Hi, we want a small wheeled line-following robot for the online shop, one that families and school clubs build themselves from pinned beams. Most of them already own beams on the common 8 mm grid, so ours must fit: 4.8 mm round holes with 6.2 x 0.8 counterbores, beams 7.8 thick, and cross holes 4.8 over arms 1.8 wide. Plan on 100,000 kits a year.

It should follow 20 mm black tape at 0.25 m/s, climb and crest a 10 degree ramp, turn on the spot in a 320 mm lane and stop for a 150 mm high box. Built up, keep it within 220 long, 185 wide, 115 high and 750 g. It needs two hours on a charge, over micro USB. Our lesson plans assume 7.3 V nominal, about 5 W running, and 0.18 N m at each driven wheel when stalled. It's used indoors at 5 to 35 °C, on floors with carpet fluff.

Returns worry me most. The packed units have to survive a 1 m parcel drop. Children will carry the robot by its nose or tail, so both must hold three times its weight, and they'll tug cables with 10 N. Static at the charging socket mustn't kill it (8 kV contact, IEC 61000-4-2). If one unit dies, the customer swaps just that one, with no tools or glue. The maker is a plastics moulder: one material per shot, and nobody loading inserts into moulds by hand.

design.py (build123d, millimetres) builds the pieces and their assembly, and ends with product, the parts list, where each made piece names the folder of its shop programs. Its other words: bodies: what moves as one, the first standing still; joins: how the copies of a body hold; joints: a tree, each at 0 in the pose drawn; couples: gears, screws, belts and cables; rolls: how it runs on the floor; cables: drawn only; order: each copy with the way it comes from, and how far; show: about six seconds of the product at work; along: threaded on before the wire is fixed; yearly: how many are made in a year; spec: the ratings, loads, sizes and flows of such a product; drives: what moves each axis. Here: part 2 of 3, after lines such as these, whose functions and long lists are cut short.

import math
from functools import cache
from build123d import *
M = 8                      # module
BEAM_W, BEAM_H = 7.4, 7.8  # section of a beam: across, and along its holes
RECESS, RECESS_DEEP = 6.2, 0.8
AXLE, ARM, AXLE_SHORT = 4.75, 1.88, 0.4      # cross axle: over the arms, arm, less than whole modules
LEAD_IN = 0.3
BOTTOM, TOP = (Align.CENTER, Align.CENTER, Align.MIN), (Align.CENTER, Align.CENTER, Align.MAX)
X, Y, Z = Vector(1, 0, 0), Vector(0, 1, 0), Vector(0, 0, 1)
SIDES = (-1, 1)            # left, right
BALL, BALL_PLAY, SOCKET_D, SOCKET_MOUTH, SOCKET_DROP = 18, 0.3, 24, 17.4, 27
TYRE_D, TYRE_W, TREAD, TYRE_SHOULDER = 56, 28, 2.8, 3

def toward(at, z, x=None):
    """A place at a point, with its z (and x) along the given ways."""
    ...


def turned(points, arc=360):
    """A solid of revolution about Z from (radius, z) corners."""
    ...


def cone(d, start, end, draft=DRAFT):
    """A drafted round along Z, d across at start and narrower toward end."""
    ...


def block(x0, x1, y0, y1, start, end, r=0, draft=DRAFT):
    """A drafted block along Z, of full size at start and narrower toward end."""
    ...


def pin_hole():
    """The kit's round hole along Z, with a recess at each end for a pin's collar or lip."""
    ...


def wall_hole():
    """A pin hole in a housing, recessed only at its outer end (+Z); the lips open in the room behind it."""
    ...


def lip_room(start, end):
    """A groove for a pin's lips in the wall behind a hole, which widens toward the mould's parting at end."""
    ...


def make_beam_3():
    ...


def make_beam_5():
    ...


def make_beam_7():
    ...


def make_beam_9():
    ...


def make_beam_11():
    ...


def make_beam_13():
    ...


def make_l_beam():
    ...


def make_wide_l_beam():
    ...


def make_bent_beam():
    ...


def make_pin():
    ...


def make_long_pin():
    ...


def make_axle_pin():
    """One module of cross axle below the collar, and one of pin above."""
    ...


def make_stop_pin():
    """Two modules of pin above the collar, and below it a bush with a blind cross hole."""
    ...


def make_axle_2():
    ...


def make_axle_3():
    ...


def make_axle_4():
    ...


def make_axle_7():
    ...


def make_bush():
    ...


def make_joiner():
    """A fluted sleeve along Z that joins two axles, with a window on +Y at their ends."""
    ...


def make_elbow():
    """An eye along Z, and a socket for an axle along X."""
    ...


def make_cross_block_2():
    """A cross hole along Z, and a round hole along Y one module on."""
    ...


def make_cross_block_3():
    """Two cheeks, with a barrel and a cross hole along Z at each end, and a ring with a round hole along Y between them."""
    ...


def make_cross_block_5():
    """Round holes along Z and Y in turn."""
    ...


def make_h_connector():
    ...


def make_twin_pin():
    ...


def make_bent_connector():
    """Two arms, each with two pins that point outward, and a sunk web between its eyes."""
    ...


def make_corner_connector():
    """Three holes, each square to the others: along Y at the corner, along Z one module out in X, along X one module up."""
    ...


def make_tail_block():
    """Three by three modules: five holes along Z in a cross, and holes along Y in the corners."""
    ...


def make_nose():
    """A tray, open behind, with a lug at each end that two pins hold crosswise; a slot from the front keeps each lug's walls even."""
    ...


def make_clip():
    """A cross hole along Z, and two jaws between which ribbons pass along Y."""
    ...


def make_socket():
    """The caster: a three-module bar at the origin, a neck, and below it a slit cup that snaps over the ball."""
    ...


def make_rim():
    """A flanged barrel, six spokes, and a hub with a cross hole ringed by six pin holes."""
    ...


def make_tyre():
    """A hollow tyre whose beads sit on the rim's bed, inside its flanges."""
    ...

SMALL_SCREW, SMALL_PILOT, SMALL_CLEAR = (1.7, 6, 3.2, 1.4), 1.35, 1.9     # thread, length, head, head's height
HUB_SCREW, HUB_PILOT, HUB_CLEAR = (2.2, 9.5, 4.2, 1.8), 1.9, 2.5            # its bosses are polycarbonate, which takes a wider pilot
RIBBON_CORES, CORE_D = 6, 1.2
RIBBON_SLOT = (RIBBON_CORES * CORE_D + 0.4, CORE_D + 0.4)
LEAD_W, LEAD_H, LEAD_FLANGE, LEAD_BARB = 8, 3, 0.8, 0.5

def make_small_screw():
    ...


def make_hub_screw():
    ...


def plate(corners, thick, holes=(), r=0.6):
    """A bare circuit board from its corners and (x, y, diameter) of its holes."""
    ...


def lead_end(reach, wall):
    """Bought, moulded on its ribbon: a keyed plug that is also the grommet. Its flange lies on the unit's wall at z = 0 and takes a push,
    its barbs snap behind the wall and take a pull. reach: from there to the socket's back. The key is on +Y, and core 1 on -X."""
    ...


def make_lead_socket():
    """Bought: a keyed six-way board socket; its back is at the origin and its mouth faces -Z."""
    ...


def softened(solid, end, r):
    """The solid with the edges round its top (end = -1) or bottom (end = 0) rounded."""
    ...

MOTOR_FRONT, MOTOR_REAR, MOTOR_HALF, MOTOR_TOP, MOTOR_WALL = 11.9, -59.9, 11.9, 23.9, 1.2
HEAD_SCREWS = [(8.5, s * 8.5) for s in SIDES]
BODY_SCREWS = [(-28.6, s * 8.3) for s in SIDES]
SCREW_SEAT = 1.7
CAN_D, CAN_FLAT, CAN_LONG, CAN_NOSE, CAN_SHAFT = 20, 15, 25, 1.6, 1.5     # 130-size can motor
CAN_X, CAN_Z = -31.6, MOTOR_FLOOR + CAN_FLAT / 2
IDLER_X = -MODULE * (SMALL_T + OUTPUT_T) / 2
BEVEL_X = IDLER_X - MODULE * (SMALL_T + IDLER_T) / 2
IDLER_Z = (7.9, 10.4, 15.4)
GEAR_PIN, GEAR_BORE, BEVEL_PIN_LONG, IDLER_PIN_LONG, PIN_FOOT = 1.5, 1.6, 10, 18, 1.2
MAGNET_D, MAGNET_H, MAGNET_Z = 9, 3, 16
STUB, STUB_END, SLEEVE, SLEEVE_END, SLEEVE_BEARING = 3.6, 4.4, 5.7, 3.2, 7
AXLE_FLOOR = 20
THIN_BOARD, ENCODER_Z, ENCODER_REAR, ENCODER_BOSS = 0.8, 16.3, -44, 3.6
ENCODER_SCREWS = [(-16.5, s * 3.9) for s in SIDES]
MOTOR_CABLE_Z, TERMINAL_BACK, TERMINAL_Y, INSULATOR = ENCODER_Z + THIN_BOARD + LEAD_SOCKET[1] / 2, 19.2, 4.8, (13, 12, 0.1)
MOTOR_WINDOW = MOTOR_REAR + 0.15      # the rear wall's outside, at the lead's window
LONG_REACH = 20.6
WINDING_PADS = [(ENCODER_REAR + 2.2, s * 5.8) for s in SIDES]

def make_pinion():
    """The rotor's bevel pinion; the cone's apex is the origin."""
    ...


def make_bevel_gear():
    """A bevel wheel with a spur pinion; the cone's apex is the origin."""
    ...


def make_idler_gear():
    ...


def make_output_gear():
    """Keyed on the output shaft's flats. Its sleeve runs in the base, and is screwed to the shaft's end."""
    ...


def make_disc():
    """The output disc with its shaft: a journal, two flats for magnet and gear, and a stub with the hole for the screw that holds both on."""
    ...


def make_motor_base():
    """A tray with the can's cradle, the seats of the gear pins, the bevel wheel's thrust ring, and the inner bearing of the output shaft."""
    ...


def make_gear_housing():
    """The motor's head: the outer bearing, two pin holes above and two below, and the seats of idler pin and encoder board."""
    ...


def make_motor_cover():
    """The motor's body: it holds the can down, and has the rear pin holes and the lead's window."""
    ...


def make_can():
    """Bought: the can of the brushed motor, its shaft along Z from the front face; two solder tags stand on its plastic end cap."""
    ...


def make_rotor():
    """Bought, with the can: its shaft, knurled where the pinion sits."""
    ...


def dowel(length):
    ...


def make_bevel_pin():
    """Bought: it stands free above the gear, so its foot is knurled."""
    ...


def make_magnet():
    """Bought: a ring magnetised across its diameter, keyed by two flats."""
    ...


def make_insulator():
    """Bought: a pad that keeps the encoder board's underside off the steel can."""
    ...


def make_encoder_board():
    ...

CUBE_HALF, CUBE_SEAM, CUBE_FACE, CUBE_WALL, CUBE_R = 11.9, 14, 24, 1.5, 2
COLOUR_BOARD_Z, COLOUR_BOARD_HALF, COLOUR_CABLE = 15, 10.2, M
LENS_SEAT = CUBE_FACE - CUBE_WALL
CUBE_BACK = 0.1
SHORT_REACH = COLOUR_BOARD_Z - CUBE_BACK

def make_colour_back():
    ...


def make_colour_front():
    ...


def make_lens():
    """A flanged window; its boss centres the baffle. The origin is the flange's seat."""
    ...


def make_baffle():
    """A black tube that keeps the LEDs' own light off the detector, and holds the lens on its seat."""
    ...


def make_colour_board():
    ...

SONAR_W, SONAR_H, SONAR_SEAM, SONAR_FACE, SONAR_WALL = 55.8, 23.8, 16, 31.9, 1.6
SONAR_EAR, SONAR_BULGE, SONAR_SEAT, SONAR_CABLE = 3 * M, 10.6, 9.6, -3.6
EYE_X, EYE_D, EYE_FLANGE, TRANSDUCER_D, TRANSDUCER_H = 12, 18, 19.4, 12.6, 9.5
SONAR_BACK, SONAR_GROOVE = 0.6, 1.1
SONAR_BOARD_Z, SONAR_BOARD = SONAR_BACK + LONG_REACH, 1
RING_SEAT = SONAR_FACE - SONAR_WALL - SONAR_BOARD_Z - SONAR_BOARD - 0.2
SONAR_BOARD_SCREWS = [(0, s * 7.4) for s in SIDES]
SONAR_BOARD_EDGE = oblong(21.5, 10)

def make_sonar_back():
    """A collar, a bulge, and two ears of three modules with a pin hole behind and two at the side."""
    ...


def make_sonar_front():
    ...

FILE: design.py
def make_light_ring():
    """A clear ring round a transducer: it stands on the board, and its flange lies behind the face."""
    bore, seat, nose = TRANSDUCER_D / 2 + 0.1, RING_SEAT, SONAR_FACE - SONAR_BOARD_Z - SONAR_BOARD
    with BuildPart() as ring:
        add(turned([(bore + 0.1, 0), (bore + 1.2, 0), (bore + 1.3, seat - 1), (EYE_FLANGE / 2 - 0.1, seat - 1), (EYE_FLANGE / 2, seat), (EYE_D / 2 - 0.1, seat),
                    (EYE_D / 2 - 0.3, nose), (bore + 0.3, nose), (bore, seat)]))
    return ring.part


def make_transducer():
    """Bought: a 40 kHz transducer with its mesh face."""
    with BuildPart() as can:
        Cylinder(TRANSDUCER_D / 2, TRANSDUCER_H, align=BOTTOM)
        with Locations((0, 0, TRANSDUCER_H)):
            Cylinder(TRANSDUCER_D / 2 - 1, 0.5, align=TOP, mode=Mode.SUBTRACT)
    return can.part


def make_sonar_board():
    return plate(SONAR_BOARD_EDGE, SONAR_BOARD, [(x, y, SMALL_CLEAR) for x, y in SONAR_BOARD_SCREWS], r=1)


# ---------------------------------------------------------------- hub
# Its own frame: the origin is the middle of the seam between top and base
HUB_W, HUB_L, HUB_R, HUB_TOP, HUB_BOTTOM, HUB_WALL, HUB_ROOF = 55.8, 87.8, 3.9, 7.9, -23.9, 1.6, 1.3
HUB_CORNERS = [(a * 3 * M, b * 5 * M) for a in SIDES for b in SIDES]
HUB_SIDE_HOLES = [(a * 3 * M, b * 4 * M, -M / 2) for a in SIDES for b in SIDES]
HUB_SCREWS, HUB_SEAT = [(a * 11, b * 39.5) for a in SIDES for b in SIDES], -3.6
MAIN_BOARD = 1.6
MAIN_EDGE = [(-19.5, -42.1), (19.5, -42.1), (19.5, -27), (26, -27), (26, 27), (19.5, 27), (19.5, 42.1), (-19.5, 42.1), (-19.5, 27), (-26, 27), (-26, -27), (-19.5, -27)]
PORTS, PORT_W, PORT_H, PORT_DEEP = (-2 * M, 0, 2 * M), 11, 6.1, 9.3
PLUG_NOSE, PLUG_GRIP = (9, 4, 8), (10, 5.6, 7)      # wide, high, long
KEYS_Y, CENTRE_KEY, SIDE_KEY_W, SIDE_KEY_END, SIDE_KEY_X = 31.5, 14.6, 8, 20, 14
RADIO_KEY, RADIO_AT = 10, (-16.3, -33)
KEY_PLAY, KEY_FLANGE, SWITCH_W, SWITCH_H, KEY_TRAVEL = 0.2, 0.8, 4.5, 3.8, 0.25
KEY_FREE = 0.3             # a button rests on its switch with its flange so far under the ceiling, so that no scatter holds it pressed
SWITCHES = [(0, KEYS_Y), (-SIDE_KEY_X, KEYS_Y), (SIDE_KEY_X, KEYS_Y), RADIO_AT]
PIXELS, PIXEL_PITCH, DISPLAY_Y, PEG = 5, 6.4, -2, 1.6
GRID_HALF = PIXELS * PIXEL_PITCH / 2
GRID_PEGS = [(s * GRID_HALF, DISPLAY_Y + s * GRID_HALF) for s in SIDES]
MAIN_HOLES = [(x, y, HUB_CLEAR) for x, y in HUB_SCREWS] + [(x, y, PEG + 0.1) for x, y in GRID_PEGS]
# The charging socket stands on a board of its own in the left wall, high enough for a plug of 11 x 9 to pass over the side beam
USB_W, USB_H, USB_LONG = 7.5, 2.6, 5                # micro USB B receptacle
USB_X, USB_Y, USB_BOARD = 1 - HUB_W / 2, -27, 1     # its mouth; its board's thickness
HEADER_AT, HEADER_PITCH, HEADER_H = (-17.2, -25.4), 2, 2
HEADER_PINS = [(a * HEADER_PITCH / 2, b * HEADER_PITCH / 2) for b in SIDES for a in SIDES]
USB_Z = HEADER_H + USB_BOARD
USB_PEG, USB_PEG_AT = 2.2, (-23.4, -33.7)           # it takes the plug's push and pull
USB_EDGE = [(-26.2, -36), (-20.6, -36), (-20.6, -29.2), (-14.8, -29.2), (-14.8, -22.3), (-26.2, -22.3)]
USB_HOLES = [(*USB_PEG_AT, USB_PEG + 0.1)]
BAY_X, BAY_Y, BAY_TOP, BAY_WALL = HUB_W / 2 - HUB_WALL, 26, -5.2, 1.2
PACK_X, PACK_Y, PACK_WALL, PACK_RIM = BAY_X - 0.5, BAY_Y - 0.5, 1.1, -6.5
CELL_THICK, CELL_TERRACE = 7.4, 4.4                 # two cells leave 1.5 mm, a tenth, to swell in
# A tab hangs at each end of the pack, and its square foot stands on the hub's floor. Finger and thumb pinch both in, by 1.5 with 10 N, and draw the pack
TAB_W, TAB_THICK, TAB_GAP, TAB_TRAVEL, TAB_FOOT = 20, 1.2, 1.05, 2.4, HUB_BOTTOM + HUB_WALL
LEDGE_Y, TAB_Y = PACK_Y + TAB_TRAVEL, PACK_Y + TAB_TRAVEL + TAB_THICK
GRIP_W, GRIP_OUT, FINGER_W, FINGER_TOP = 12, 0.6, 15, -12
RIB_X, RIB_W, RIB_OUT = 18.5, 1.2, 2                # the key: wrong way round, this rib meets the hub's floor before the pack enters
CONTACT_Y, CONTACT = 22, (8, 3.6)
SPEAKER_Y, SPEAKER_W, SPEAKER_H = 36.4, 10, 3.4
GRILLE_Z, GRILLE_SLOT, GRILLE_PITCH = -MAIN_BOARD - SPEAKER_H - 0.2 - BAY_WALL, (9, 1.8), 3      # the front notch's roof rises to the speaker's face


def hub_body(end, inset=0):
    return block(inset - HUB_W / 2, HUB_W / 2 - inset, inset - HUB_L / 2, HUB_L / 2 - inset, 0, end, r=HUB_R - inset)


def bay(wall=0):
    """The battery's bay, with a channel for the tab and a notch for a finger at each end, and the key's groove and the speaker's well in front; or with wall their outside."""
    low, high, end = HUB_BOTTOM + wall / 2, BAY_TOP + wall, HUB_L / 2 + (-0.8 if wall else 1)
    with BuildPart() as part:
        add(block(-BAY_X - wall, BAY_X + wall, -BAY_Y - wall, BAY_Y + wall, low, high, r=1.5 + wall))
        for x, y, top in ((TAB_W / 2 + 0.5, LEDGE_Y, high), (FINGER_W / 2, TAB_Y + 0.5, high), (FINGER_W / 2, end - wall, FINGER_TOP + wall)):
            add(block(-x - wall, x + wall, -y - wall, y + wall, low, top))
        add(block(RIB_X - RIB_W - wall, RIB_X + RIB_W + wall, 0, PACK_Y + RIB_OUT + 0.6 + wall, low, high))
        add(block(-FINGER_W / 2 - wall, FINGER_W / 2 + wall, 0, end if wall else HUB_L / 2 - HUB_WALL, low, GRILLE_Z + wall))
    return part.part


def ledge_windows(more=0):
    """Beside each notch the channel's wall is open from the floor up, which leaves a square ledge for the tab's foot."""
    near, far, top = FINGER_W / 2 - 0.6 - more, TAB_W / 2 + 0.6 + more, BAY_TOP + 2
    return [block(a * near, a * far, b * (LEDGE_Y - 0.6 - more), b * (TAB_Y + 0.7 + more), top, TAB_FOOT - more / 10) for a in SIDES for b in SIDES]


def side_pockets(wall=0):
    """The pockets under the side holes, or with wall the steel that holds their cores."""
    return [Pos(x + math.copysign(0.2, x), y - math.copysign(1.1, y)) * block(-2 - wall, 2 + wall, -3.5 - wall, 3.5 + wall, HUB_BOTTOM, wall - M) for x, y, _ in HUB_SIDE_HOLES]


def usb_gap(low, high, play):
    """A slice of the left wall at the charging socket."""
    return block(-HUB_W / 2 - 1, HUB_WALL + 1 - HUB_W / 2, USB_Y - USB_W / 2 - play, USB_Y + USB_W / 2 + play, low, high)


def make_hub_base():
    floor, inner = HUB_BOTTOM + 0.8, HUB_W / 2 - HUB_WALL
    with BuildPart() as base:
        add(softened(hub_body(HUB_BOTTOM), 0, 0.3))
        add(hub_body(HUB_BOTTOM + HUB_WALL, HUB_WALL), mode=Mode.SUBTRACT)
        add(bay(BAY_WALL))
        for x, y in HUB_CORNERS:
            a, b = math.copysign(1, x), math.copysign(1, y)
            with Locations((x, y)):
                add(cone(BEAM_W - 0.3, floor, HUB_BOTTOM + BEAM_H - RECESS_DEEP))
            add([block(a * 20.7, a * (inner + 0.8), b * start, b * 35.8, floor, top) for start, top in ((28.2, 0), (BAY_Y + 0.3, BAY_WALL - M))])
            add(block(a * (inner - 1.3), a * (inner - 0.1), b * 29, b * 35, 0, HEADER_H))       # tabs that locate the top; one carries the USB board
            add(block(a * 24.2, a * (inner + 0.8), b * (PORTS[-1] - 0.7), b * (PORTS[-1] + 0.7), BAY_TOP, -MAIN_BOARD))     # ribs under the sockets
        with Locations(*HUB_SCREWS):
            add(cone(7.4, floor, -MAIN_BOARD))
            Cylinder(HUB_CLEAR / 2, 2 * M, mode=Mode.SUBTRACT)
        with Locations(USB_PEG_AT):
            add([cone(USB_PEG + 1.6, 0, HEADER_H), cone(USB_PEG, HEADER_H, USB_Z + 0.6)])
        chamfer(base.edges().group_by(Axis.Z)[-1], LEAD_IN)
        add(block(-HUB_W / 2, -inner, USB_Y - USB_W / 2, USB_Y + USB_W / 2, 0, USB_Z - 0.1))     # a tongue that carries the charging socket's nose
        add([bay(), *side_pockets(), *ledge_windows()], mode=Mode.SUBTRACT)
        with Locations(*HUB_SCREWS):
            add(cone(HUB_SCREW[2] + 0.8, HUB_BOTTOM, HUB_SEAT), mode=Mode.SUBTRACT)
        with Locations(*[toward((x, y, HUB_BOTTOM + BEAM_H / 2), -Z) for x, y in HUB_CORNERS]):
            add(wall_hole(), mode=Mode.SUBTRACT)
        with Locations(*HUB_CORNERS):
            add(lip_room(HUB_BOTTOM + BEAM_H - RECESS_DEEP, 0), mode=Mode.SUBTRACT)
        with Locations(*[toward(at, X) for at in HUB_SIDE_HOLES]):
            add(pin_hole(), mode=Mode.SUBTRACT)
        with Locations((0, CONTACT_Y, BAY_TOP)):
            Box(CONTACT[0] + 1, CONTACT[1] + 1, 4, mode=Mode.SUBTRACT)
        with BuildSketch(Plane.XY.offset(GRILLE_Z)):
            with Locations((0, SPEAKER_Y)):
                with GridLocations(0, GRILLE_PITCH, 1, 3):
                    SlotOverall(*GRILLE_SLOT)
        extrude(amount=BAY_WALL, mode=Mode.SUBTRACT)
    return base.part


def notches(more=0):
    """The openings of the six ports and of the charging socket in the top's rim."""
    half = PORT_W / 2 + 0.2 + more
    return [block(s * 24, s * 30, y - half, y + half, 0, PORT_H + 0.25 + more) for s in SIDES for y in PORTS] + [usb_gap(0, USB_Z + USB_H + 0.1 + more, 0.15 + more)]


def make_hub_top():
    """White and translucent: the display shines through it."""
    ceiling = HUB_TOP - HUB_ROOF
    with BuildPart() as top:
        add(softened(hub_body(HUB_TOP), -1, 0.4))
        add(hub_body(ceiling, HUB_WALL), mode=Mode.SUBTRACT)
        with Locations(*HUB_CORNERS):
            add(cone(BEAM_W - 0.2, ceiling + 0.5, 0.1 + RECESS_DEEP))
        add([block(x - 1.9, x + 1.9, y, math.copysign(HUB_L / 2 - 0.8, y), ceiling + 0.5, 0) for x, y in HUB_SCREWS])
        with Locations(*HUB_SCREWS):
            add(cone(4.5, ceiling + 0.5, 0))
            add(cone(HUB_PILOT + 0.06, 0, ceiling), mode=Mode.SUBTRACT)
        with Locations(*[(x, y, M / 2) for x, y in HUB_CORNERS]):
            add(pin_hole(), mode=Mode.SUBTRACT)
        add(notches(), mode=Mode.SUBTRACT)
        with BuildSketch(Plane.XY.offset(ceiling)):
            with Locations((0, KEYS_Y)):
                Circle(CENTRE_KEY / 2 + KEY_PLAY)
                SlotOverall(2 * (SIDE_KEY_END + KEY_PLAY), SIDE_KEY_W + 2 * KEY_PLAY)
            with Locations(RADIO_AT):
                Circle(RADIO_KEY / 2 + KEY_PLAY)
        extrude(amount=HUB_ROOF, mode=Mode.SUBTRACT)
    return top.part


def key(cap, flange):
    """A button from the outlines of its cap and its flange; the origin is on top of the flange, over the switch."""
    with BuildPart() as part:
        extrude(cap, amount=HUB_ROOF + KEY_FREE)
        chamfer(part.edges().group_by(Axis.Z)[-1], 0.2)
        extrude(flange, amount=-1.1)
        add(cone(2.6, -1, SWITCH_H + HUB_ROOF + KEY_FREE - HUB_TOP))
    return part.part


def make_centre_key():
    with BuildSketch() as cap:
        Circle(CENTRE_KEY / 2)
    with BuildSketch() as flange:
        Circle(CENTRE_KEY / 2 - 0.6)
        SlotOverall(CENTRE_KEY + 2.4 * KEY_FLANGE, M, rotation=90)
    return key(cap.sketch, flange.sketch)


def make_side_key():
    outlines = []
    for more in (0, KEY_FLANGE):
        with BuildSketch() as outline:
            with Locations((SIDE_KEY_END / 2 - SIDE_KEY_X, 0)):
                SlotOverall(SIDE_KEY_END + 2 * more, SIDE_KEY_W + 2 * more)
            with Locations((-SIDE_KEY_X, 0)):
                Circle(CENTRE_KEY / 2 + KEY_PLAY, mode=Mode.SUBTRACT)
        outlines.append(outline.sketch)
    with BuildPart() as button:
        add(key(*outlines))
        add(block(-0.4, 0.4, -1.5, 1.5, HUB_ROOF + KEY_FREE, HUB_ROOF + KEY_FREE + 0.2, r=0.3))      # a ridge that the finger finds
    return button.part


def make_radio_key():
    with BuildSketch() as cap:
        Circle(RADIO_KEY / 2)
    with BuildSketch() as flange:
        Circle(RADIO_KEY / 2 + KEY_FLANGE)
    return key(cap.sketch, flange.sketch)


def make_light_grid():
    """One cell over each LED, from the board to just under the ceiling."""
    high, half, well = HUB_TOP - HUB_ROOF - 0.25, GRID_HALF + 0.7, PIXEL_PITCH / 2 - 0.6
    with BuildPart() as grid:
        add(block(-half, half, -half, half, 0, high, r=0.6))
        with GridLocations(PIXEL_PITCH, PIXEL_PITCH, PIXELS, PIXELS):
            add(block(-well, well, -well, well, high, 0), mode=Mode.SUBTRACT)
        with Locations(*[(x, y - DISPLAY_Y) for x, y in GRID_PEGS]):
            add([cone(PEG + 0.6, 0, high), cone(PEG, 0, -1.4)])
    return grid.part


def make_main_board():
    return plate(MAIN_EDGE, MAIN_BOARD, MAIN_HOLES, r=1)


def make_usb_board():
    return plate(USB_EDGE, USB_BOARD, USB_HOLES)


def pack_body(inset, start, end):
    return block(inset - PACK_X, PACK_X - inset, inset - PACK_Y, PACK_Y - inset, start, end, r=max(1.6 - inset, 0.5))


def tab_section(corners, wide):
    """A (y, z) outline at both ends of the pack, drafted toward the pack's underside."""
    with BuildPart() as part:
        with BuildSketch(Plane.YZ):
            for s in SIDES:
                Polygon(*[(s * y, z) for y, z in corners][::s], align=None)
        extrude(amount=wide, both=True)
        add(block(-wide / 2, wide / 2, -HUB_L, HUB_L, PACK_RIM, HUB_BOTTOM), mode=Mode.INTERSECT)
    return part.part


def make_battery_case():
    """A tub with a key rib, and at each end a springy tab with a ridge for the fingertip. A tab leans outward, and so is its own lead-in."""
    root, bend, under = PACK_Y - PACK_WALL / 2, PACK_Y + TAB_GAP, PACK_RIM - TAB_THICK
    with BuildPart() as case:
        add(softened(pack_body(0, PACK_RIM, HUB_BOTTOM), 0, 0.5))
        add(tab_section([(root, PACK_RIM), (bend + 0.5, PACK_RIM), (bend + TAB_THICK, PACK_RIM - 1), (TAB_Y, TAB_FOOT), (LEDGE_Y, TAB_FOOT),
                         (bend + 0.05, under - 0.3), (bend - 0.3, under), (root, under)], TAB_W))
        add(tab_section([(LEDGE_Y + 0.3, TAB_FOOT + 1.2), (TAB_Y + GRIP_OUT - 0.1, TAB_FOOT + 0.9), (TAB_Y + GRIP_OUT, TAB_FOOT), (LEDGE_Y + 0.3, TAB_FOOT)], GRIP_W))
        add(block(RIB_X - RIB_W / 2, RIB_X + RIB_W / 2, root, PACK_Y + RIB_OUT, PACK_RIM, HUB_BOTTOM + 6))
        add(pack_body(PACK_WALL, PACK_RIM, HUB_BOTTOM + PACK_WALL), mode=Mode.SUBTRACT)
    return case.part


def make_battery_lid():
    """It is located by a lip on each side, over the cells' rounded edges; their faces are left free."""
    with BuildPart() as lid:
        add(pack_body(PACK_WALL + 0.1, 0, -0.5))
        add(pack_body(2 * PACK_WALL + 0.1, -0.5, 0), mode=Mode.SUBTRACT)
        Box(2 * (PACK_X - 3.6), 4 * PACK_Y, 2, mode=Mode.SUBTRACT)
        add(pack_body(0, 0, PACK_WALL))
        with Locations((0, CONTACT_Y)):
            Box(CONTACT[0] + 1, CONTACT[1] + 1, 4, mode=Mode.SUBTRACT)
    return lid.part


def make_cells():
    """Bought: two pouch cells, one on the other. Their protection board stands on their sealed ends, with its pads at the lid's window."""
    x, y = PACK_X - PACK_WALL - 0.3, PACK_Y - PACK_WALL - 0.3
    with BuildPart() as cells:
        with Locations((0, -CELL_TERRACE / 2, 0)):
            Box(2 * x, 2 * y - CELL_TERRACE, 2 * CELL_THICK, align=BOTTOM)
        fillet(cells.edges().filter_by(Axis.Y), 3)
        with Locations((0, y - CELL_TERRACE / 2, 0)):
            Box(2 * x - 6, CELL_TERRACE, PACK_RIM - HUB_BOTTOM - PACK_WALL, align=BOTTOM)
    return cells.part


def make_contacts():
    """Bought: three sprung battery contacts in one block."""
    with BuildPart() as contacts:
        Box(*CONTACT, 3.8, align=TOP)
        with GridLocations(2.5, 0, 3, 1):
            Cylinder(0.6, -PACK_RIM - MAIN_BOARD, align=TOP)
    return contacts.part


def make_port():
    """Bought: a keyed six-way socket; its mouth is at the origin and faces +X, with the key on top and contact 1 toward -Y."""
    wide, high, long = PLUG_NOSE
    with BuildPart() as port:
        Box(PORT_DEEP, PORT_W, PORT_H, align=(Align.MAX, Align.CENTER, Align.CENTER))
        Box(2 * long, wide - 0.04, high - 0.04, mode=Mode.SUBTRACT)
        with Locations((0, 0, high / 2)):
            Box(2 * long, 3.2, 1, mode=Mode.SUBTRACT)
    return port.part


def make_plug():
    """Bought, with its ribbon: a clear keyed plug."""
    with BuildPart() as plug:
        Box(PLUG_NOSE[2] - 0.1, *PLUG_NOSE[:2], align=(Align.MAX, Align.CENTER, Align.CENTER))
        with Locations((0, 0, PLUG_NOSE[1] / 2)):
            Box(PLUG_NOSE[2] - 1, 3, 0.8, align=(Align.MAX, Align.CENTER, Align.CENTER))
        Box(PLUG_GRIP[2], *PLUG_GRIP[:2], align=(Align.MIN, Align.CENTER, Align.CENTER))
        with Locations(*[(x, 0, PLUG_GRIP[1] / 2) for x in (2, 3.5, 5)]):
            Box(0.7, PLUG_GRIP[0] - 2, 0.8, mode=Mode.SUBTRACT)
        with Locations((PLUG_GRIP[2], 0, 0)):
            Box(4, *RIBBON_SLOT, mode=Mode.SUBTRACT)
    return plug.part


def make_usb():
    """Bought: micro USB B receptacle; its mouth is at the origin and faces -Y."""
    with BuildPart() as usb:
        Box(USB_W, USB_LONG, USB_H, align=(Align.CENTER, Align.MIN, Align.MIN))
        with BuildSketch(Plane.XZ):
            Polygon((-2.7, 0.35), (2.7, 0.35), (3.45, 1.1), (3.45, 2.2), (-3.45, 2.2), (-3.45, 1.1), align=None)
            with Locations((0, 1.6)):
                Rectangle(5, 0.6, mode=Mode.SUBTRACT)
        extrude(amount=-3.5, mode=Mode.SUBTRACT)
    return usb.part


def make_header():
    """Bought: a pin header of two by two; the pins' ends in the two boards are left out."""
    with BuildPart() as header:
        Box(2 * HEADER_PITCH, 2 * HEADER_PITCH, HEADER_H, align=BOTTOM)
        chamfer(header.edges().filter_by(Axis.Z), 0.3)
    return header.part


def make_switch():
    """Bought: the body of a tactile switch."""
    with BuildPart() as body:
        Box(SWITCH_W, SWITCH_W, SWITCH_H - 0.8, align=BOTTOM)
        with Locations((0, 0, 1.5 - KEY_TRAVEL)):
            Cylinder(1.25, SWITCH_H, align=BOTTOM, mode=Mode.SUBTRACT)
    return body.part


def make_plunger():
    """Bought, with the switch: its sprung plunger."""
    with BuildPart() as plunger:
        with Locations((0, 0, 1.5)):
            Cylinder(1.2, SWITCH_H - 1.5, align=BOTTOM)
    return plunger.part


def make_speaker():
    """Bought: a micro speaker that is soldered under the board, with its sound hole downward."""
    with BuildPart() as speaker:
        Box(SPEAKER_W, SPEAKER_W, SPEAKER_H, align=TOP)
        with Locations((0, 0, -SPEAKER_H)):
            Cylinder(1.5, 1, mode=Mode.SUBTRACT)
    return speaker.part


def make_ball():
    with BuildPart() as ball:
        Sphere(BALL / 2)
    return ball.part


# ---------------------------------------------------------------- the robot, on the kit's grid
HUB_Z = 6 * M                         # the hub's seam
AXLE_Y, AXLE_Z, TRACK = 3 * M, TYRE_D / 2, 138
MOTOR_X = 3.5 * M
TAIL_Y, TAIL_Z = -11 * M, 4.5 * M
CASTER_Y = TAIL_Y - 2 * M
POST_X, POST_Y, SONAR_Z = 3 * M, 5 * M, 11.5 * M
CARRIER_Y, COLOUR_PITCH = 7 * M, 3 * M
CLIP_TURN = {-1: -12, 1: 171}
FLAG_TURN = -8

places, joins, bodies = {}, [], {"chassis": []}
label = dict(zip(SIDES, ("left", "right")))


def cell(x, y, z):
    """A point of the grid, in modules."""
    return Vector(x, y, z) * M


def put(piece, place, body=None):
    """Places one more copy of a piece, and gives its name."""
    places.setdefault(piece, []).append(place)
    name = f"{piece}-{len(places[piece])}"
    if body:
        bodies.setdefault(body, []).append(name)
    return name


def join(how, name, *others):
    joins.extend([name, other, how] for other in others)
    return name


def pinned(piece, at, way, *held):
    """A pin with its collar at a point; its lips snap behind each of the pieces on it."""
    return join("snap", put(piece, toward(at, way)), *held)


def keyed(piece, at, way, gripped, end):
    """An axle pin: its axle is pressed into one piece, and its pin snaps through another."""
    return join("press", pinned(piece, at, way, end), gripped)


def step(names, way=None, travel=30):
    names = [names] if isinstance(names, str) else list(names)
    return {"put": names} if way is None else {"put": names, "from": list(way), "travel": travel}


def group(name, steps, way=None, travel=40):
    return [{"group": name, "steps": steps}, step("@" + name, way, travel)]


def build_hub():
    at = Pos(0, 0, HUB_Z)
    base, top = put("Hub base", at), put("Hub top", at)
    board = put("Main board", at * Pos(0, 0, -MAIN_BOARD))
    speaker = join("solder", put("Speaker", at * Pos(0, SPEAKER_Y, -MAIN_BOARD)), board)
    mouths = [at * Pos(s * (HUB_W / 2), y, PORT_H / 2) * Rot(Z=90 - 90 * s) for s in SIDES for y in PORTS]
    ports = [join("solder", put("Port", mouth), board) for mouth in mouths]
    plugs = [join("press", put("Plug", mouth), port) for mouth, port in zip(mouths, ports)]
    usb_board = put("USB board", at * Pos(0, 0, HEADER_H))
    usb = join("solder", put("USB socket", at * Pos(USB_X, USB_Y, USB_Z) * Rot(Z=-90)), usb_board)
    header = join("solder", put("USB header", at * Pos(*HEADER_AT)), board, usb_board)
    contacts = join("solder", put("Battery contacts", at * Pos(0, CONTACT_Y, -MAIN_BOARD)), board)
    switches, keys = [], []
    for (x, y), (piece, body, turn) in zip(SWITCHES, KEYS):
        switches += [step([join("solder", put("Switch", at * Pos(x, y)), board), put("Switch plunger", at * Pos(x, y), body)], Z)]
        keys.append(put(piece, at * Pos(x, y, HUB_TOP - HUB_ROOF - KEY_FREE) * Rot(Z=turn), body))
    grid = put("Light grid", at * Pos(0, DISPLAY_Y))
    screws = [put("Hub screw", at * toward((x, y, HUB_SEAT), -Z)) for x, y in HUB_SCREWS]
    case = join("snap", put("Battery case", at), base)
    cells = join("glue", put("Cells", at * Pos(0, 0, HUB_BOTTOM + PACK_WALL)), case)     # by double-sided tape
    lid = join("weld", put("Battery lid", at * Pos(0, 0, PACK_RIM)), case)     # ultrasonic; the ridge that melts is left out
    charging = group("charging board", [step(usb_board), step(usb, Z), step(header, -Z)], Z)
    steps = [step(base), *group("main board", [step(board), step(ports, Z), *switches, step([contacts, speaker], -Z), *charging, step(grid, Z)], Z),
             *group("hub top", [step(top), step(keys[0], -Z), step(keys[1:], -Z)], Z), step(screws, -Z),
             *group("battery", [step(case), step(cells, Z), step(lid, Z)], -Z)]
    return base, top, dict(zip(SIDES, (plugs[:3], plugs[3:]))), steps


def lead(piece, frame, reach, wall, board, socket="Lead socket"):
    """A socket on a unit's board, and the lead's end that is pushed into it through the wall."""
    socket = join("solder", put(socket, frame * Pos(0, 0, reach)), board)
    return socket, join("press", join("snap", put(piece, frame), wall), socket)


def motor_frame(s):
    return toward((s * MOTOR_X, AXLE_Y, AXLE_Z), X * s, Y)


def motor_window(s):
    return motor_frame(s) * toward((MOTOR_WINDOW, 0, MOTOR_CABLE_Z), X, Y)


def build_motor(s):
    at, out, side = motor_frame(s), X * s, label[s]
    base, housing, cover = put("Motor base", at), put("Gear housing", at), put("Motor cover", at)
    pins = [join("press", put(piece, at * Pos(x, 0, PIN_FOOT)), base) for piece, x in (("Bevel pin", BEVEL_X), ("Idler pin", IDLER_X))]
    bevel = put("Bevel gear", at * Pos(BEVEL_X, 0, CAN_Z), f"{side} bevel")
    idler = put("Idler gear", at * Pos(IDLER_X, 0, IDLER_Z[0]), f"{side} idler")
    can = put("Can", at * toward((CAN_X, 0, CAN_Z), X))
    rotor = put("Rotor", at * toward((CAN_X, 0, CAN_Z), X), f"{side} rotor")
    pinion = join("press", put("Pinion", at * toward((BEVEL_X, 0, CAN_Z), X, -Z), f"{side} rotor"), rotor)
    pad = join("glue", put("Insulator", at * Pos(CAN_X - INSULATOR[0] / 2, 0, CAN_Z + CAN_FLAT / 2)), can)
    board = put("Encoder board", at * Pos(0, 0, ENCODER_Z))
    socket, end = lead("Motor lead", motor_window(s), LONG_REACH, cover, board, "Motor socket")
    board_screws = [put("Small screw", at * toward((x, y, ENCODER_Z), -Z)) for x, y in ENCODER_SCREWS]
    disc = put("Output disc", at, f"{side} wheel")
    magnet = put("Magnet", at * Pos(0, 0, MAGNET_Z), f"{side} wheel")
    output = put("Output gear", at, f"{side} wheel")
    shaft_screw = put("Small screw", at * toward((0, 0, SLEEVE_END), -Z), f"{side} wheel")     # the flats carry the torque, and its formed thread locks it
    screws = [put("Small screw", at * toward((x, y, SCREW_SEAT), -Z)) for x, y in HEAD_SCREWS + BODY_SCREWS]
    steps = [step(base), step(pins, out), step(bevel, out), step(idler, out),
             *group(f"{side} can", [step([can, rotor]), step(pinion, Y), step(pad, out)], out),
             *group(f"{side} head", [step(housing), *group(f"{side} encoder", [step(board), step(socket, out)], -out), step(board_screws, -out),
                                     step(disc, out, 40), step(magnet, -out), step(output, -out), step(shaft_screw, -out)], out),
             step(cover, out), step(screws, -out), step(end, -Y)]     # the can's two wires are soldered to the board before the cover goes on
    return housing, cover, disc, steps


def build_wheel(s, disc):
    body, out = f"{label[s]} wheel", X * s
    centre = toward((s * TRACK / 2, AXLE_Y, AXLE_Z), out)
    shaft = put("Axle 4", toward((s * (MOTOR_X + AXLE_FLOOR + 2 * M - AXLE_SHORT / 2), AXLE_Y, AXLE_Z), out), body)
    rim, tyre = put("Rim", centre, body), put("Tyre", centre, body)
    join("press", shaft, disc, rim)
    join("snap", tyre, rim)       # it is stretched over a flange, and then grips the bed
    return [step(shaft, out), *group(body + " and tyre", [step(rim), step(tyre, out, 40)], out)]


def colour_frame(k):
    """The middle sensor's ribbon leaves it behind, the outer ones' in front."""
    return toward((k * COLOUR_PITCH, CARRIER_Y, 5 * M), -Z, -X if k else X)


def colour_window(k):
    return colour_frame(k) * Pos(0, COLOUR_CABLE, CUBE_BACK)


def build_colour_sensor(k):
    at = colour_frame(k)
    back = put("Colour back", at)
    front = join("weld", put("Colour front", at), back)     # ultrasonic; the ridge that melts is left out
    lens = put("Lens", at * Pos(0, 0, LENS_SEAT))
    baffle = put("Baffle", at * Pos(0, 0, COLOUR_BOARD_Z + THIN_BOARD))
    board = put("Colour board", at * Pos(0, 0, COLOUR_BOARD_Z))
    socket, end = lead("Colour lead", colour_window(k), SHORT_REACH, back, board)
    return back, [step(front), step(lens, Z), step(baffle, Z), *group(board + " with socket", [step(board), step(socket, Z)], Z), step(back, Z), step(end, Z)]


SONAR_FRAME = toward((0, POST_Y + M / 2, SONAR_Z), Y, -X)
SONAR_WINDOW = SONAR_FRAME * Pos(0, SONAR_CABLE, SONAR_BACK)


def build_sonar():
    at, face = SONAR_FRAME, SONAR_BOARD_Z + SONAR_BOARD
    back, front = put("Distance back", at), put("Distance front", at)
    board = put("Distance board", at * Pos(0, 0, SONAR_BOARD_Z))
    socket, end = lead("Distance lead", SONAR_WINDOW, LONG_REACH, back, board)
    rings = [put("Light ring", at * Pos(s * EYE_X, 0, face)) for s in SIDES]
    eyes = [join("solder", put("Transducer", at * Pos(s * EYE_X, 0, face)), board) for s in SIDES]
    inner = [put("Small screw", at * toward((x, y, SONAR_BOARD_Z), -Z)) for x, y in SONAR_BOARD_SCREWS]
    outer = [put("Small screw", at * toward((s * SONAR_EAR, 0, SONAR_SEAT), -Z)) for s in SIDES]
    return back, [step(front), step(rings, -Y), *group("distance board", [step(board), step(eyes, Y), step(socket, -Y)], -Y), step(inner, -Y),
                  step(back, -Y), step(outer, -Y), step(end, -Y)]


KEYS = [("Centre button", "centre button", 0), ("Side button", "left button", 180), ("Side button", "right button", 0), ("Radio button", "radio button", 0)]
hub, hub_top, plugs, order = build_hub()

# The sides: a long beam on the hub, a front cheek, and the motor with its link
side_beam, hanger, front_arm, motor_head, motor_tail, discs, rear_pins = {}, {}, {}, {}, {}, {}, {}
for s in SIDES:
    out, side = X * s, label[s]
    side_beam[s] = put("Grey beam 13" if s < 0 else "Magenta beam 13", toward(cell(4 * s, 0, 5.5), out))
    ell = put("Red L beam" if s < 0 else "Yellow L beam", toward(cell(5 * s, 2, 5.5), X, Y))
    azure = put("Azure L beam", toward(cell(4 * s, 5, 6.5), -X, Y))     # its short arm points down and takes the nose's pins
    upright = put("Grey beam 5", toward(cell(5 * s, 6, 6.5), out, Z))
    nose = put("Yellow L beam", toward(cell(5 * s, 7, 6.5), -X, Y))
    lock = put("White cross block", toward(cell(6 * s, 6, 7.5), out, Z))
    hanger[s] = put("Short cross block", toward(cell(3 * s, 6, 6.5), out, Y))
    front_arm[s] = azure
    long_pins = [pinned("Long pin", cell(3.5 * s, y, 5.5), out, hub, side_beam[s], *on) for y, on in ((4, [ell]), (-4, []))]
    short_pins = [pinned("Pin", cell(4.5 * s, y, 5.5), out, side_beam[s], *on) for y, on in ((5, [ell]), (6, [upright]), (-6, []))]
    rear_pins[s] = [long_pins[1], short_pins[2]]
    cheek_pins = [pinned("Pin", cell(4.5 * s, 5, 6.5), out, azure, ell), pinned("Pin", cell(4.5 * s, 8, 6.5), out, azure, nose),
                  keyed("Blue axle pin", cell(4.5 * s, 7, 6.5), -out, nose, azure)]
    lock_pin = keyed("Black axle pin", cell(5.5 * s, 6, 8.5), -out, lock, upright)
    lock_axle = join("press", put("Axle 4", toward(cell(4.5 * s, 6, 6.5), out)), lock, hanger[s])
    cheek = [step(azure), step(cheek_pins, out), step([ell, upright, nose], out), step(lock_pin, out), step(lock, out), step(lock_axle, out, 40), step(hanger[s], -out)]

    motor_head[s], motor_tail[s], discs[s], motor = build_motor(s)
    link = put("Grey cross block", toward(cell(6 * s, 3, 5.5), Z, Y))
    link_pins = [keyed("Blue axle pin", cell(6 * s, y, 5), -Z, link, motor_head[s]) for y in (2, 4)]
    link_pin = pinned("Pin", cell(5.5 * s, 3, 5.5), out, ell, link)
    order += [step(long_pins, out), step(side_beam[s], out), step(short_pins, out), *group(f"{side} cheek", cheek, out), step(link_pin, out),
              *group(f"{side} motor", motor + [step(link_pins, Z), step(link, Z)], out, 50)]

# The base: a bracket under each corner of the hub, and a rail under each motor, which leave the battery and its two grips free
rails = {s: put("Black beam 11", toward(cell(6 * s, 0, 1.5), Z, Y)) for s in SIDES}
brackets = {(s, e): put("Grey beam 5", toward(cell(4 * s, 5 * e, 2.5), Z)) for s in SIDES for e in SIDES}
base_pins = [pinned("Pin", cell(3 * s, 5 * e, 3), Z, bracket, hub) for (s, e), bracket in brackets.items()]
rail_pins = [pinned("Pin", cell(6 * s, 5 * e, 2), Z, rails[s], bracket) for (s, e), bracket in brackets.items()]
motor_pins = [pinned("Pin", cell(6 * s, 4 * e, 2), Z, rails[s], (motor_head if e > 0 else motor_tail)[s]) for s, e in brackets]
order += [step(base_pins, -Z), step(brackets.values(), -Z), step(rail_pins + motor_pins, -Z), step(rails.values(), -Z)]

# The front: the carrier with the three colour sensors, and the nose on two crosswise pins a side
carrier = put("Black beam 9", toward((0, CARRIER_Y, 5.5 * M), Z))
hanger_pins = [pinned("Pin", (s * 3 * M, CARRIER_Y, 6 * M), Z, carrier, hanger[s]) for s in SIDES]
sensors = {k: build_colour_sensor(k) for k in (-1, 0, 1)}
stop_pins = [pinned("Stop pin", (s * 2 * M, CARRIER_Y, 6 * M), -Z, carrier, sensors[s][0]) for s in SIDES]
sensor_pins = [pinned("Pin", (s * x * M, CARRIER_Y, 5 * M), Z, carrier, sensors[s * k][0]) for s in SIDES for x, k in ((1, 0), (4, 1))]
fitted = [entry for k, name in zip((-1, 0, 1), ("left", "middle", "right")) for entry in group(f"{name} colour sensor", sensors[k][1], -Z)]
bumper = put("Nose", toward(cell(0, 10, 5.5), Y))
bumper_pins = {s: [pinned("Stop pin", cell(4.5 * s, 9, z), X * -s, front_arm[s], bumper) for z in (4.5, 5.5)] for s in SIDES}
order += [step(hanger_pins, -Z), *group("carrier", [step(carrier), step(sensor_pins, -Z), *fitted], -Z, 60), step(stop_pins, Z),
          step(bumper, Y), *[step(bumper_pins[s], X * s) for s in SIDES]]

# The rear deck, the rear frame and the tail
deck = {s: put("Bent connector", toward(cell(3 * s, -7, 7.5), Z, X if s < 0 else Y)) for s in SIDES}
deck_pins = [pinned("Pin", cell(3 * s, -5, 7), Z, hub_top, deck[s]) for s in SIDES]
yoke = put("Long cross block", toward(cell(0, -7, 6.5), Y))
yoke_pins = [pinned("Pin", cell(s, -7, 7), Z, yoke, deck[s]) for s in SIDES]
upper, lower = (put("Grey beam 5", toward(cell(0, -8, z), Y)) for z in (6.5, 4.5))
sill = put("Grey beam 9", toward(cell(0, -8, 2.5), Y))
stiles = {s: put("Grey beam 3", toward(cell(2 * s, -7, 3.5), Y, Z)) for s in SIDES}
twins = {s: put("Twin-pin connector", toward(cell(2 * s, -9, 5.5), Y, Z * s)) for s in SIDES}

h_block, spacer = put("H connector", toward(cell(0, -9, 6.5), Y)), put("Grey beam 3", toward(cell(0, -9, 4.5), Y))
tail = put("Tail block", Pos(0, TAIL_Y, TAIL_Z))
knees = {s: put("Corner connector", toward((s * M, TAIL_Y + M, TAIL_Z + M), Z, -Y)) for s in SIDES}
feet = {s: put("Corner connector", toward(cell(s, -9, 1.5), Z, Y)) for s in SIDES}
socket = put("Caster socket", Pos(0, CASTER_Y, TAIL_Z))
ball = join("snap", put("Caster ball", Pos(0, CASTER_Y, BALL / 2), "ball"), socket)
frame_pins = [pinned("Red long pin", cell(2 * s, -7.5, z), -Y, first, between, twins[s]) for s in SIDES for z, first, between in ((6.5, yoke, upper), (4.5, stiles[s], lower))]
stile_pins = [pinned("Pin", cell(2 * s, -7.5, 2.5), Y, stiles[s], sill) for s in SIDES]
foot_pins = [pinned("Pin", cell(s, -8.5, 2.5), Y, sill, feet[s]) for s in SIDES]
knee_pins = [pinned("Pin", (s * M, TAIL_Y, TAIL_Z + M / 2), Z, tail, knees[s]) for s in SIDES]
root_pins = [pinned("Long pin", cell(s, -9.5, z), Y, first, between, last) for s in SIDES
             for z, first, between, last in ((6.5, knees[s], h_block, upper), (4.5, tail, spacer, lower))]
caster_pins = [pinned("Long pin", (s * M, CASTER_Y + M / 2, TAIL_Z), -Y, tail, socket) for s in SIDES]
tie = put("Axle 7", toward(cell(0, -9, 1.5), X))
collars = {s: join("press", put("Bush", toward(cell(2 * s, -9, 1.5), X)), tie) for s in SIDES}
sleeves = {s: join("press", put("Yellow joiner", toward(cell(3.5 * s, -9, 1.5), X, Y)), tie) for s in SIDES}
tail_steps = [step(tail), step(knee_pins, Z), step(knees.values(), Z), step(caster_pins, -Y), *group("caster", [step(socket), step(ball, -Z)], -Y),
              step(root_pins, Y), step([h_block, spacer], Y), step([upper, lower], Y), step(frame_pins, Y), step(twins.values(), -Y),
              *group("rear sill", [step(sill), step(stile_pins, Y), step(foot_pins, -Y), step(feet.values(), -Y), step(stiles.values(), Y)], Y), step(yoke, Y), step(tie, X, 70)]
tail_steps += [step(part[s], X * s) for part in (collars, sleeves) for s in SIDES]
order += [step(deck_pins, Z), step(deck.values(), Z), step(yoke_pins, -Z), *group("tail", tail_steps, -Z, 70)]
for s in SIDES:
    brace = join("snap", put("White bent beam" if s < 0 else "Yellow bent beam", toward(cell(5 * s, -1, 5.5), X, -Y)), *rear_pins[s])
    stub = join("press", put("Axle 2", toward(cell(4.5 * s, -9, 1.5), X)), sleeves[s], brace)
    order += [step(stub, X * s), step(brace, X * s)]

# The cable clips
for s in SIDES:
    place = Pos(cell(3 * s, -7, 8)) * Rot(Z=CLIP_TURN[s])
    clip = put("Red clip" if s < 0 else "Green clip", place * Pos(0, 0, M / 2))
    stud = join("press", join("snap", put("Tan axle pin", place * Rot(X=180)), deck[s]), clip)
    order += [step(stud, Z), step(clip, Z)]
flag_at = Pos(cell(0, -9, 7.5)) * Rot(Z=90 + FLAG_TURN)
flag = put("Yellow beam 3", flag_at)
flag_pin = pinned("Pin", cell(0, -9, 7), Z, h_block, flag)
TAIL_CLIP = flag_at * Pos(M, 0, M) * Rot(Z=195)
clip = put("Green clip", TAIL_CLIP)
stud = join("press", join("snap", put("Blue axle pin", TAIL_CLIP * Pos(0, 0, -M / 2) * Rot(X=180)), flag), clip)
order += [step(flag_pin, Z), step(flag, Z), step(stud, Z), step(clip, Z)]

# The posts, the bridge and the distance sensor
bridge = put("Grey beam 7", Pos(0, POST_Y, SONAR_Z - 2 * M))
sonar_back, sonar_steps = build_sonar()
posts = [put("White joiner", Pos(s * POST_X, POST_Y, 8 * M)) for s in SIDES]
elbows = [put("Elbow", toward((s * POST_X, POST_Y, SONAR_Z), Y, -Z)) for s in SIDES]
post_pins = [keyed("Blue axle pin", (s * POST_X, POST_Y, 7 * M), -Z, post, hub_top) for s, post in zip(SIDES, posts)]
post_axles = [join("press", put("Axle 3", Pos(s * POST_X, POST_Y, SONAR_Z - 2 * M)), *ends) for s, *ends in zip(SIDES, posts, elbows)]
sonar_pins = [pinned("Pin", (s * POST_X, POST_Y + M / 2, SONAR_Z), Y, elbow, sonar_back) for s, elbow in zip(SIDES, elbows)]
order += [step(post_pins, Z), step(posts, Z), step(post_axles, Z), step(bridge, Z), step(elbows, Z), step(sonar_pins, Y), *group("distance sensor", sonar_steps, Y)]
for s in SIDES:
    order += build_wheel(s, discs[s])

# Last, the ribbons are laid and plugged in
order += [{"put": plugs[s], "path": [[s * (PLUG_NOSE[2] + 1), 0, 0], [0, 0, 60]]} for s in SIDES]

# ---------------------------------------------------------------- ribbons
# Each is six cores side by side. Rows: x, y, z along its middle, and its twist in degrees.
RIBBONS = {
    "right motor": [(45.5, -47, 28, -30), (47.5, -58.5, 29.5, -90), (54.5, -63.5, 33.5, -145), (56, -71.5, 43.5, -190), (50, -74.5, 54.5, -200), (44.5, -71, 68.5, -195),
                    (39, -67.5, 79, -195), (30, -67, 79.5, -195), (20, -65.5, 73.5, -170), (16.5, -60, 68.5, -165), (17, -51, 68.5, -155), (13.5, -44.5, 76, -180),
                    (13.5, -37.5, 81, -185), (21, -27.5, 81.5, -185), (34, -20, 80.5, -180), (47.5, -17.5, 77.5, -175), (57, -18.5, 69.5, -165), (57, -20, 55, -160),
                    (47, -18, 50.5, -160)],
    "left motor": [(-47.5, -48, 28, 5), (-49, -71, 31, 20), (-51, -86, 35, 25), (-44.5, -95, 47.5, 30), (-29, -87.5, 60.5, 30), (-21, -75, 67.5, 15),
                   (-17.5, -62, 68, 10), (-16, -53, 68, 5), (-16, -49, 67, -5), (-17, -38.5, 63.5, -45), (-28, -26, 64, -65), (-34, -16.5, 67.5, -80),
                   (-39, -8, 71.5, -95), (-47.5, -7.5, 73, -115), (-55.5, -13, 67.5, -125), (-53, -16, 60.5, -130), (-44.5, -16, 55, -115)],
    "right sensor": [(24, 64, 50, 5), (24.5, 63, 59.5, 10), (29, 53.5, 70, 15), (33, 34, 70, 20), (34.5, 16.5, 65.5, 20), (36, -0.5, 61, 20),
                     (37, -16.5, 58, 20), (37, -33, 56, 20), (34.5, -48, 53.5, 25), (28, -60.5, 45.5, 30), (30, -59.5, 37, 30), (39, -50.5, 35, 10),
                     (50, -41.5, 35.5, -15), (54.5, -28, 38.5, -35), (53, -13.5, 42.5, -40), (48.5, -4.5, 47.5, -55), (42.5, -1, 50, -75)],
    "left sensor": [(-24, 64, 50, -10), (-25.5, 66, 62, -25), (-36, 53, 67.5, -30), (-28, 26, 69, -35), (-28.5, 11, 62.5, -30), (-33, -3.5, 59, -25),
                    (-37, -19, 59.5, -15), (-39.5, -32, 59, -10), (-38.5, -41, 55, -15), (-33.5, -49.5, 52.5, -35), (-27.5, -58.5, 45.5, -45), (-30.5, -58, 37, -40), (-39, -50.5, 34.5, -25),
                    (-49.5, -42, 36, 5), (-54, -30, 39, 20), (-52, -13.5, 44, 40), (-45, -2.5, 50, 55)],
    "middle sensor": [(1.5, 48.5, 50.5, 5), (4.5, 44, 60, 15), (10, 24, 62, 25), (15.5, 2, 60.5, 25), (21.5, -20.5, 63.5, 30), (27.5, -37, 66.5, 55),
                      (31, -49.5, 67, 70), (31.5, -61, 66.5, 90), (25.5, -68.5, 67.5, 95), (16.5, -68, 68.5, 95), (8.5, -62, 69, 85), (0, -54, 67.5, 35),
                      (-10.5, -41, 69.5, 25), (-23.5, -22, 67, 15), (-33, -7.5, 65, -25), (-44, 8.5, 57, -85), (-41.5, 13.5, 53.5, -95)],
    "distance sensor": [(1, 35, 87, 0), (4, 17.5, 80.5, 0), (5, 1, 74.5, 0), (4.5, -17, 70.5, 5), (2.5, -36, 74, 5), (4, -57, 86, 0),
                        (0.5, -68, 85.5, 5), (-5, -72, 73.5, 35), (-2, -72, 68, 40), (6.5, -71, 67.5, 50), (17, -74, 69, 85), (27.5, -72, 65.5, 100),
                        (36, -66.5, 62, 110), (40.5, -57.5, 59.5, 115), (43.5, -43, 58.5, 115), (45, -25, 59.5, 115), (45, -8.5, 60, 120), (48, 9, 55.5, 130),
                        (43.5, 14.5, 52.5, 145)],
}
RIBBON_STEPS = 6
CORES = [(k - (RIBBON_CORES - 1) / 2) * CORE_D for k in range(RIBBON_CORES)]


def ribbon_line(rows, start, end):
    """(point, way, across) along a ribbon, from its start to its end, each given likewise; across points from core 1 to core 6."""
    points = [start[0], *(Vector(*row[:3]) for row in rows), end[0]]
    chords = [(b - a).normalized() for a, b in zip(points, points[1:])]
    ways = [start[1], *((a + b).normalized() for a, b in zip(chords, chords[1:])), end[1]]
    line, across = [], start[2]
    for p, q, u, v in zip(points, points[1:], ways, ways[1:]):
        u, v = u * (q - p).length, v * (q - p).length
        for t in (k / RIBBON_STEPS for k in range(RIBBON_STEPS + (q is points[-1]))):
            way = ((q - p) * (6 * t * (1 - t)) + u * ((1 - t) * (1 - 3 * t)) + v * (t * (3 * t - 2))).normalized()
            across = (across - way * across.dot(way)).normalized()
            line.append((p + (q - p) * (t * t * (3 - 2 * t)) + u * (t * (1 - t) ** 2) - v * (t * t * (1 - t)), way, across))
    twists = [0, *(math.radians(row[3]) for row in rows)]
    last = math.atan2(way.cross(across).dot(end[2]), across.dot(end[2]))
    twists.append(twists[-1] + (last - twists[-1] + math.pi) % math.tau - math.pi)
    eased = [(t + t * t * (3 - 2 * t)) / 2 for t in (k / RIBBON_STEPS for k in range(RIBBON_STEPS))]
    twists = [a + (b - a) * t for a, b in zip(twists, twists[1:]) for t in eased] + twists[-1:]
    return [(p, way, across * math.cos(a) + way.cross(across) * math.sin(a)) for (p, way, across), a in zip(line, twists)]


def ribbon(name, window, side, port):
    """Six cables from a lead's end in a unit's window to its plug; core 1 joins contact 1 to contact 1."""
    plug, unit = Vector(side * (HUB_W / 2 + PLUG_GRIP[2]), PORTS[port], HUB_Z + PORT_H / 2), Plane(window)
    way = -unit.z_dir
    line = ribbon_line(RIBBONS[name], (unit.origin + way * LEAD_FLANGE, way, unit.x_dir), (plug, X * -side, Y * side))
    line = [(unit.origin - way * 2, way, unit.x_dir), *line, (plug - X * (2 * side), X * -side, Y * side)]
    cores = []
    for off in CORES:
        points = [p + w * off for p, _, w in line]
        heads = [way, way, *(((b - a).normalized() + (c - b).normalized()).normalized() for a, b, c in zip(points[1:], points[2:], points[3:-1])), X * -side, X * -side]
        kept = [0, *range(1, len(points) - 1, 2), len(points) - 1]
        cores.append({"d": CORE_D, "finish": "white plastic", "through": [["chassis", list(points[k]), list(heads[k])] for k in kept]})
    return cores


def wire(colour, *stops):
    return {"d": 0.8, "finish": colour + " plastic", "through": [["chassis", list(point), list(way)] for point, way in stops]}


def within(frame, x, y, z):
    return (frame * Pos(x, y, z)).position


# Supply: the battery gives 7.3 V, up to 3 A through the board's fuse, to three dual bridges (1.5 A a side) and to a 3.3 V 2 A converter; USB charges it in place at 5 V, up to 1 A.
# A TVS array behind the charging socket clamps both USB data lines to ground, ahead of the charger and the processor.
# The centre button starts the converter and the processor then holds it on. It lets go at a long press, a low battery or a watchdog reset: all 3.3 V is then off, ports included.
# Cores of a ribbon: motor, motor, ground, 3.3 V, data from the hub, data to the hub.
# Left motor and its encoder: rear left port, bridge U4, 0.3 A running and 0.8 A stalled. Right motor and its encoder: rear right port, bridge U5.
# A resettable fuse in each motor holds 0.35 A, and cuts a stall off within seconds.
# Outer colour sensors: the middle ports; middle colour sensor: front left port; distance sensor: front right port; 3.3 V, 30 mA each.
# Speaker: transistor Q1, on the board. A short press of the centre button stops the program, and the processor then puts all bridges to sleep.
cables = []
for s in SIDES:
    at, top = motor_frame(s), ENCODER_Z + THIN_BOARD
    cables += ribbon(f"{label[s]} motor", motor_window(s), s, 0) + ribbon(f"{label[s]} sensor", colour_window(s), s, 1)
    for (x, y), colour in zip(WINDING_PADS, ("black", "red")):
        tag = within(at, CAN_X - TERMINAL_BACK, math.copysign(TERMINAL_Y, y), CAN_Z + CAN_FLAT / 2 + 0.4)
        cables.append(wire(colour, (within(at, x, y, top + 0.4), -Y), (within(at, x - 2.6, y, top + 0.4), -Y), (tag, -Y)))
cables += ribbon("middle sensor", colour_window(0), -1, 2) + ribbon("distance sensor", SONAR_WINDOW, 1, 2)

if __name__ == "__main__":
    @cache
    def shape(make, *sizes):
        return make(*sizes)

    def copies(piece, make, *sizes):
        return [shape(make, *sizes).moved(place) for place in places[piece]]

    assembly = Compound(children=[
        *copies("Hub base", make_hub_base),  # Hub base
        *copies("Hub top", make_hub_top),  # Hub top
        *copies("Centre button", make_centre_key),  # Centre button
        *copies("Side button", make_side_key),  # Side button
        *copies("Radio button", make_radio_key),  # Radio button
        *copies("Light grid", make_light_grid),  # Light grid
        *copies("Battery case", make_battery_case),  # Battery case
        *copies("Battery lid", make_battery_lid),  # Battery lid
        *copies("Main board", make_main_board),  # Main board
        *copies("USB board", make_usb_board),  # USB board
        *copies("Motor base", make_motor_base),  # Motor base
        *copies("Gear housing", make_gear_housing),  # Gear housing
        *copies("Motor cover", make_motor_cover),  # Motor cover
        *copies("Pinion", make_pinion),  # Pinion
        *copies("Bevel gear", make_bevel_gear),  # Bevel gear
        *copies("Idler gear", make_idler_gear),  # Idler gear
        *copies("Output gear", make_output_gear),  # Output gear
        *copies("Output disc", make_disc),  # Output disc
        *copies("Encoder board", make_encoder_board),  # Encoder board
        *copies("Colour back", make_colour_back),  # Colour back
        *copies("Colour front", make_colour_front),  # Colour front
        *copies("Lens", make_lens),  # Lens
        *copies("Baffle", make_baffle),  # Baffle
        *copies("Colour board", make_colour_board),  # Colour board
        *copies("Distance back", make_sonar_back),  # Distance back
        *copies("Distance front", make_sonar_front),  # Distance front
        *copies("Light ring", make_light_ring),  # Light ring
        *copies("Distance board", make_sonar_board),  # Distance board
        *copies("Rim", make_rim),  # Rim
        *copies("Tyre", make_tyre),  # Tyre
        *copies("Caster socket", make_socket),  # Caster socket
        *copies("Grey beam 3", make_beam_3),  # Grey beam 3
        *copies("Yellow beam 3", make_beam_3),  # Yellow beam 3
        *copies("Grey beam 5", make_beam_5),  # Grey beam 5
        *copies("Azure L beam", make_wide_l_beam),  # Azure L beam
        *copies("Grey beam 7", make_beam_7),  # Grey beam 7
        *copies("Nose", make_nose),  # Nose
        *copies("Grey beam 9", make_beam_9),  # Grey beam 9
        *copies("Black beam 9", make_beam_9),  # Black beam 9
        *copies("Black beam 11", make_beam_11),  # Black beam 11
        *copies("Grey beam 13", make_beam_13),  # Grey beam 13
        *copies("Magenta beam 13", make_beam_13),  # Magenta beam 13
        *copies("Red L beam", make_l_beam),  # Red L beam
        *copies("Yellow L beam", make_l_beam),  # Yellow L beam
        *copies("White bent beam", make_bent_beam),  # White bent beam
        *copies("Yellow bent beam", make_bent_beam),  # Yellow bent beam
        *copies("Short cross block", make_cross_block_2),  # Short cross block
        *copies("Grey cross block", make_cross_block_3),  # Grey cross block
        *copies("White cross block", make_cross_block_3),  # White cross block
        *copies("Long cross block", make_cross_block_5),  # Long cross block
        *copies("H connector", make_h_connector),  # H connector
        *copies("Twin-pin connector", make_twin_pin),  # Twin-pin connector
        *copies("Bent connector", make_bent_connector),  # Bent connector
        *copies("Corner connector", make_corner_connector),  # Corner connector
        *copies("Tail block", make_tail_block),  # Tail block
        *copies("Elbow", make_elbow),  # Elbow
        *copies("White joiner", make_joiner),  # White joiner
        *copies("Yellow joiner", make_joiner),  # Yellow joiner
        *copies("Bush", make_bush),  # Bush
        *copies("Red clip", make_clip),  # Red clip
        *copies("Green clip", make_clip),  # Green clip
        *copies("Pin", make_pin),  # Pin
        *copies("Long pin", make_long_pin),  # Long pin
        *copies("Red long pin", make_long_pin),  # Red long pin
        *copies("Blue axle pin", make_axle_pin),  # Blue axle pin
        *copies("Tan axle pin", make_axle_pin),  # Tan axle pin
        *copies("Black axle pin", make_axle_pin),  # Black axle pin
        *copies("Stop pin", make_stop_pin),  # Stop pin
        *copies("Axle 2", make_axle_2),  # Axle 2
        *copies("Axle 3", make_axle_3),  # Axle 3
        *copies("Axle 4", make_axle_4),  # Axle 4
        *copies("Axle 7", make_axle_7),  # Axle 7
        *copies("Can", make_can),  # Can
        *copies("Rotor", make_rotor),  # Rotor
        *copies("Bevel pin", make_bevel_pin),  # Bevel pin
        *copies("Idler pin", dowel, IDLER_PIN_LONG),  # Idler pin
        *copies("Magnet", make_magnet),  # Magnet
        *copies("Insulator", make_insulator),  # Insulator
        *copies("Motor lead", lead_end, LONG_REACH, MOTOR_WALL + 0.05),  # Motor lead
        *copies("Colour lead", lead_end, SHORT_REACH, CUBE_WALL),  # Colour lead
        *copies("Distance lead", lead_end, LONG_REACH, SONAR_WALL),  # Distance lead
        *copies("Lead socket", make_lead_socket),  # Lead socket
        *copies("Motor socket", make_lead_socket),  # Motor socket
        *copies("Small screw", make_small_screw),  # Small screw
        *copies("Hub screw", make_hub_screw),  # Hub screw
        *copies("Cells", make_cells),  # Cells
        *copies("Battery contacts", make_contacts),  # Battery contacts
        *copies("Port", make_port),  # Port
        *copies("Plug", make_plug),  # Plug
        *copies("USB socket", make_usb),  # USB socket
        *copies("USB header", make_header),  # USB header
        *copies("Switch", make_switch),  # Switch
        *copies("Switch plunger", make_plunger),  # Switch plunger
        *copies("Speaker", make_speaker),  # Speaker
        *copies("Transducer", make_transducer),  # Transducer
        *copies("Caster ball", make_ball),  # Caster ball
    ])

LIGHT_GREY, DARK_GREY, WHITE, BLACK, TAN = "#9ba0a6 plastic", "#5d5e60 plastic", "#f2f1ee plastic", "#1c1c1e plastic", "#dcc9a0 plastic"
YELLOW, RED, AZURE, MAGENTA = "#f0c808 plastic", "#c0201c plastic", "#2fa8cc plastic", "#8e1f5c plastic"
BLUE, GREEN, ACETAL = "#0f55bf plastic", "#0a8038 plastic", "acetal (POM)"
CAN_MOTOR = "brushed DC motor, 130 size, 7.2 V 2 W, 8600 rpm, 0.8 A and 5.3 mN m stalled, knurled shaft 1.5 x 5.5"
TACT_SWITCH = "tactile switch 4.5 x 4.5 x 3.8, with its own spring"


def made(folder, material, finish="green"):
    return {"folder": folder, "material": material, "finish": finish}
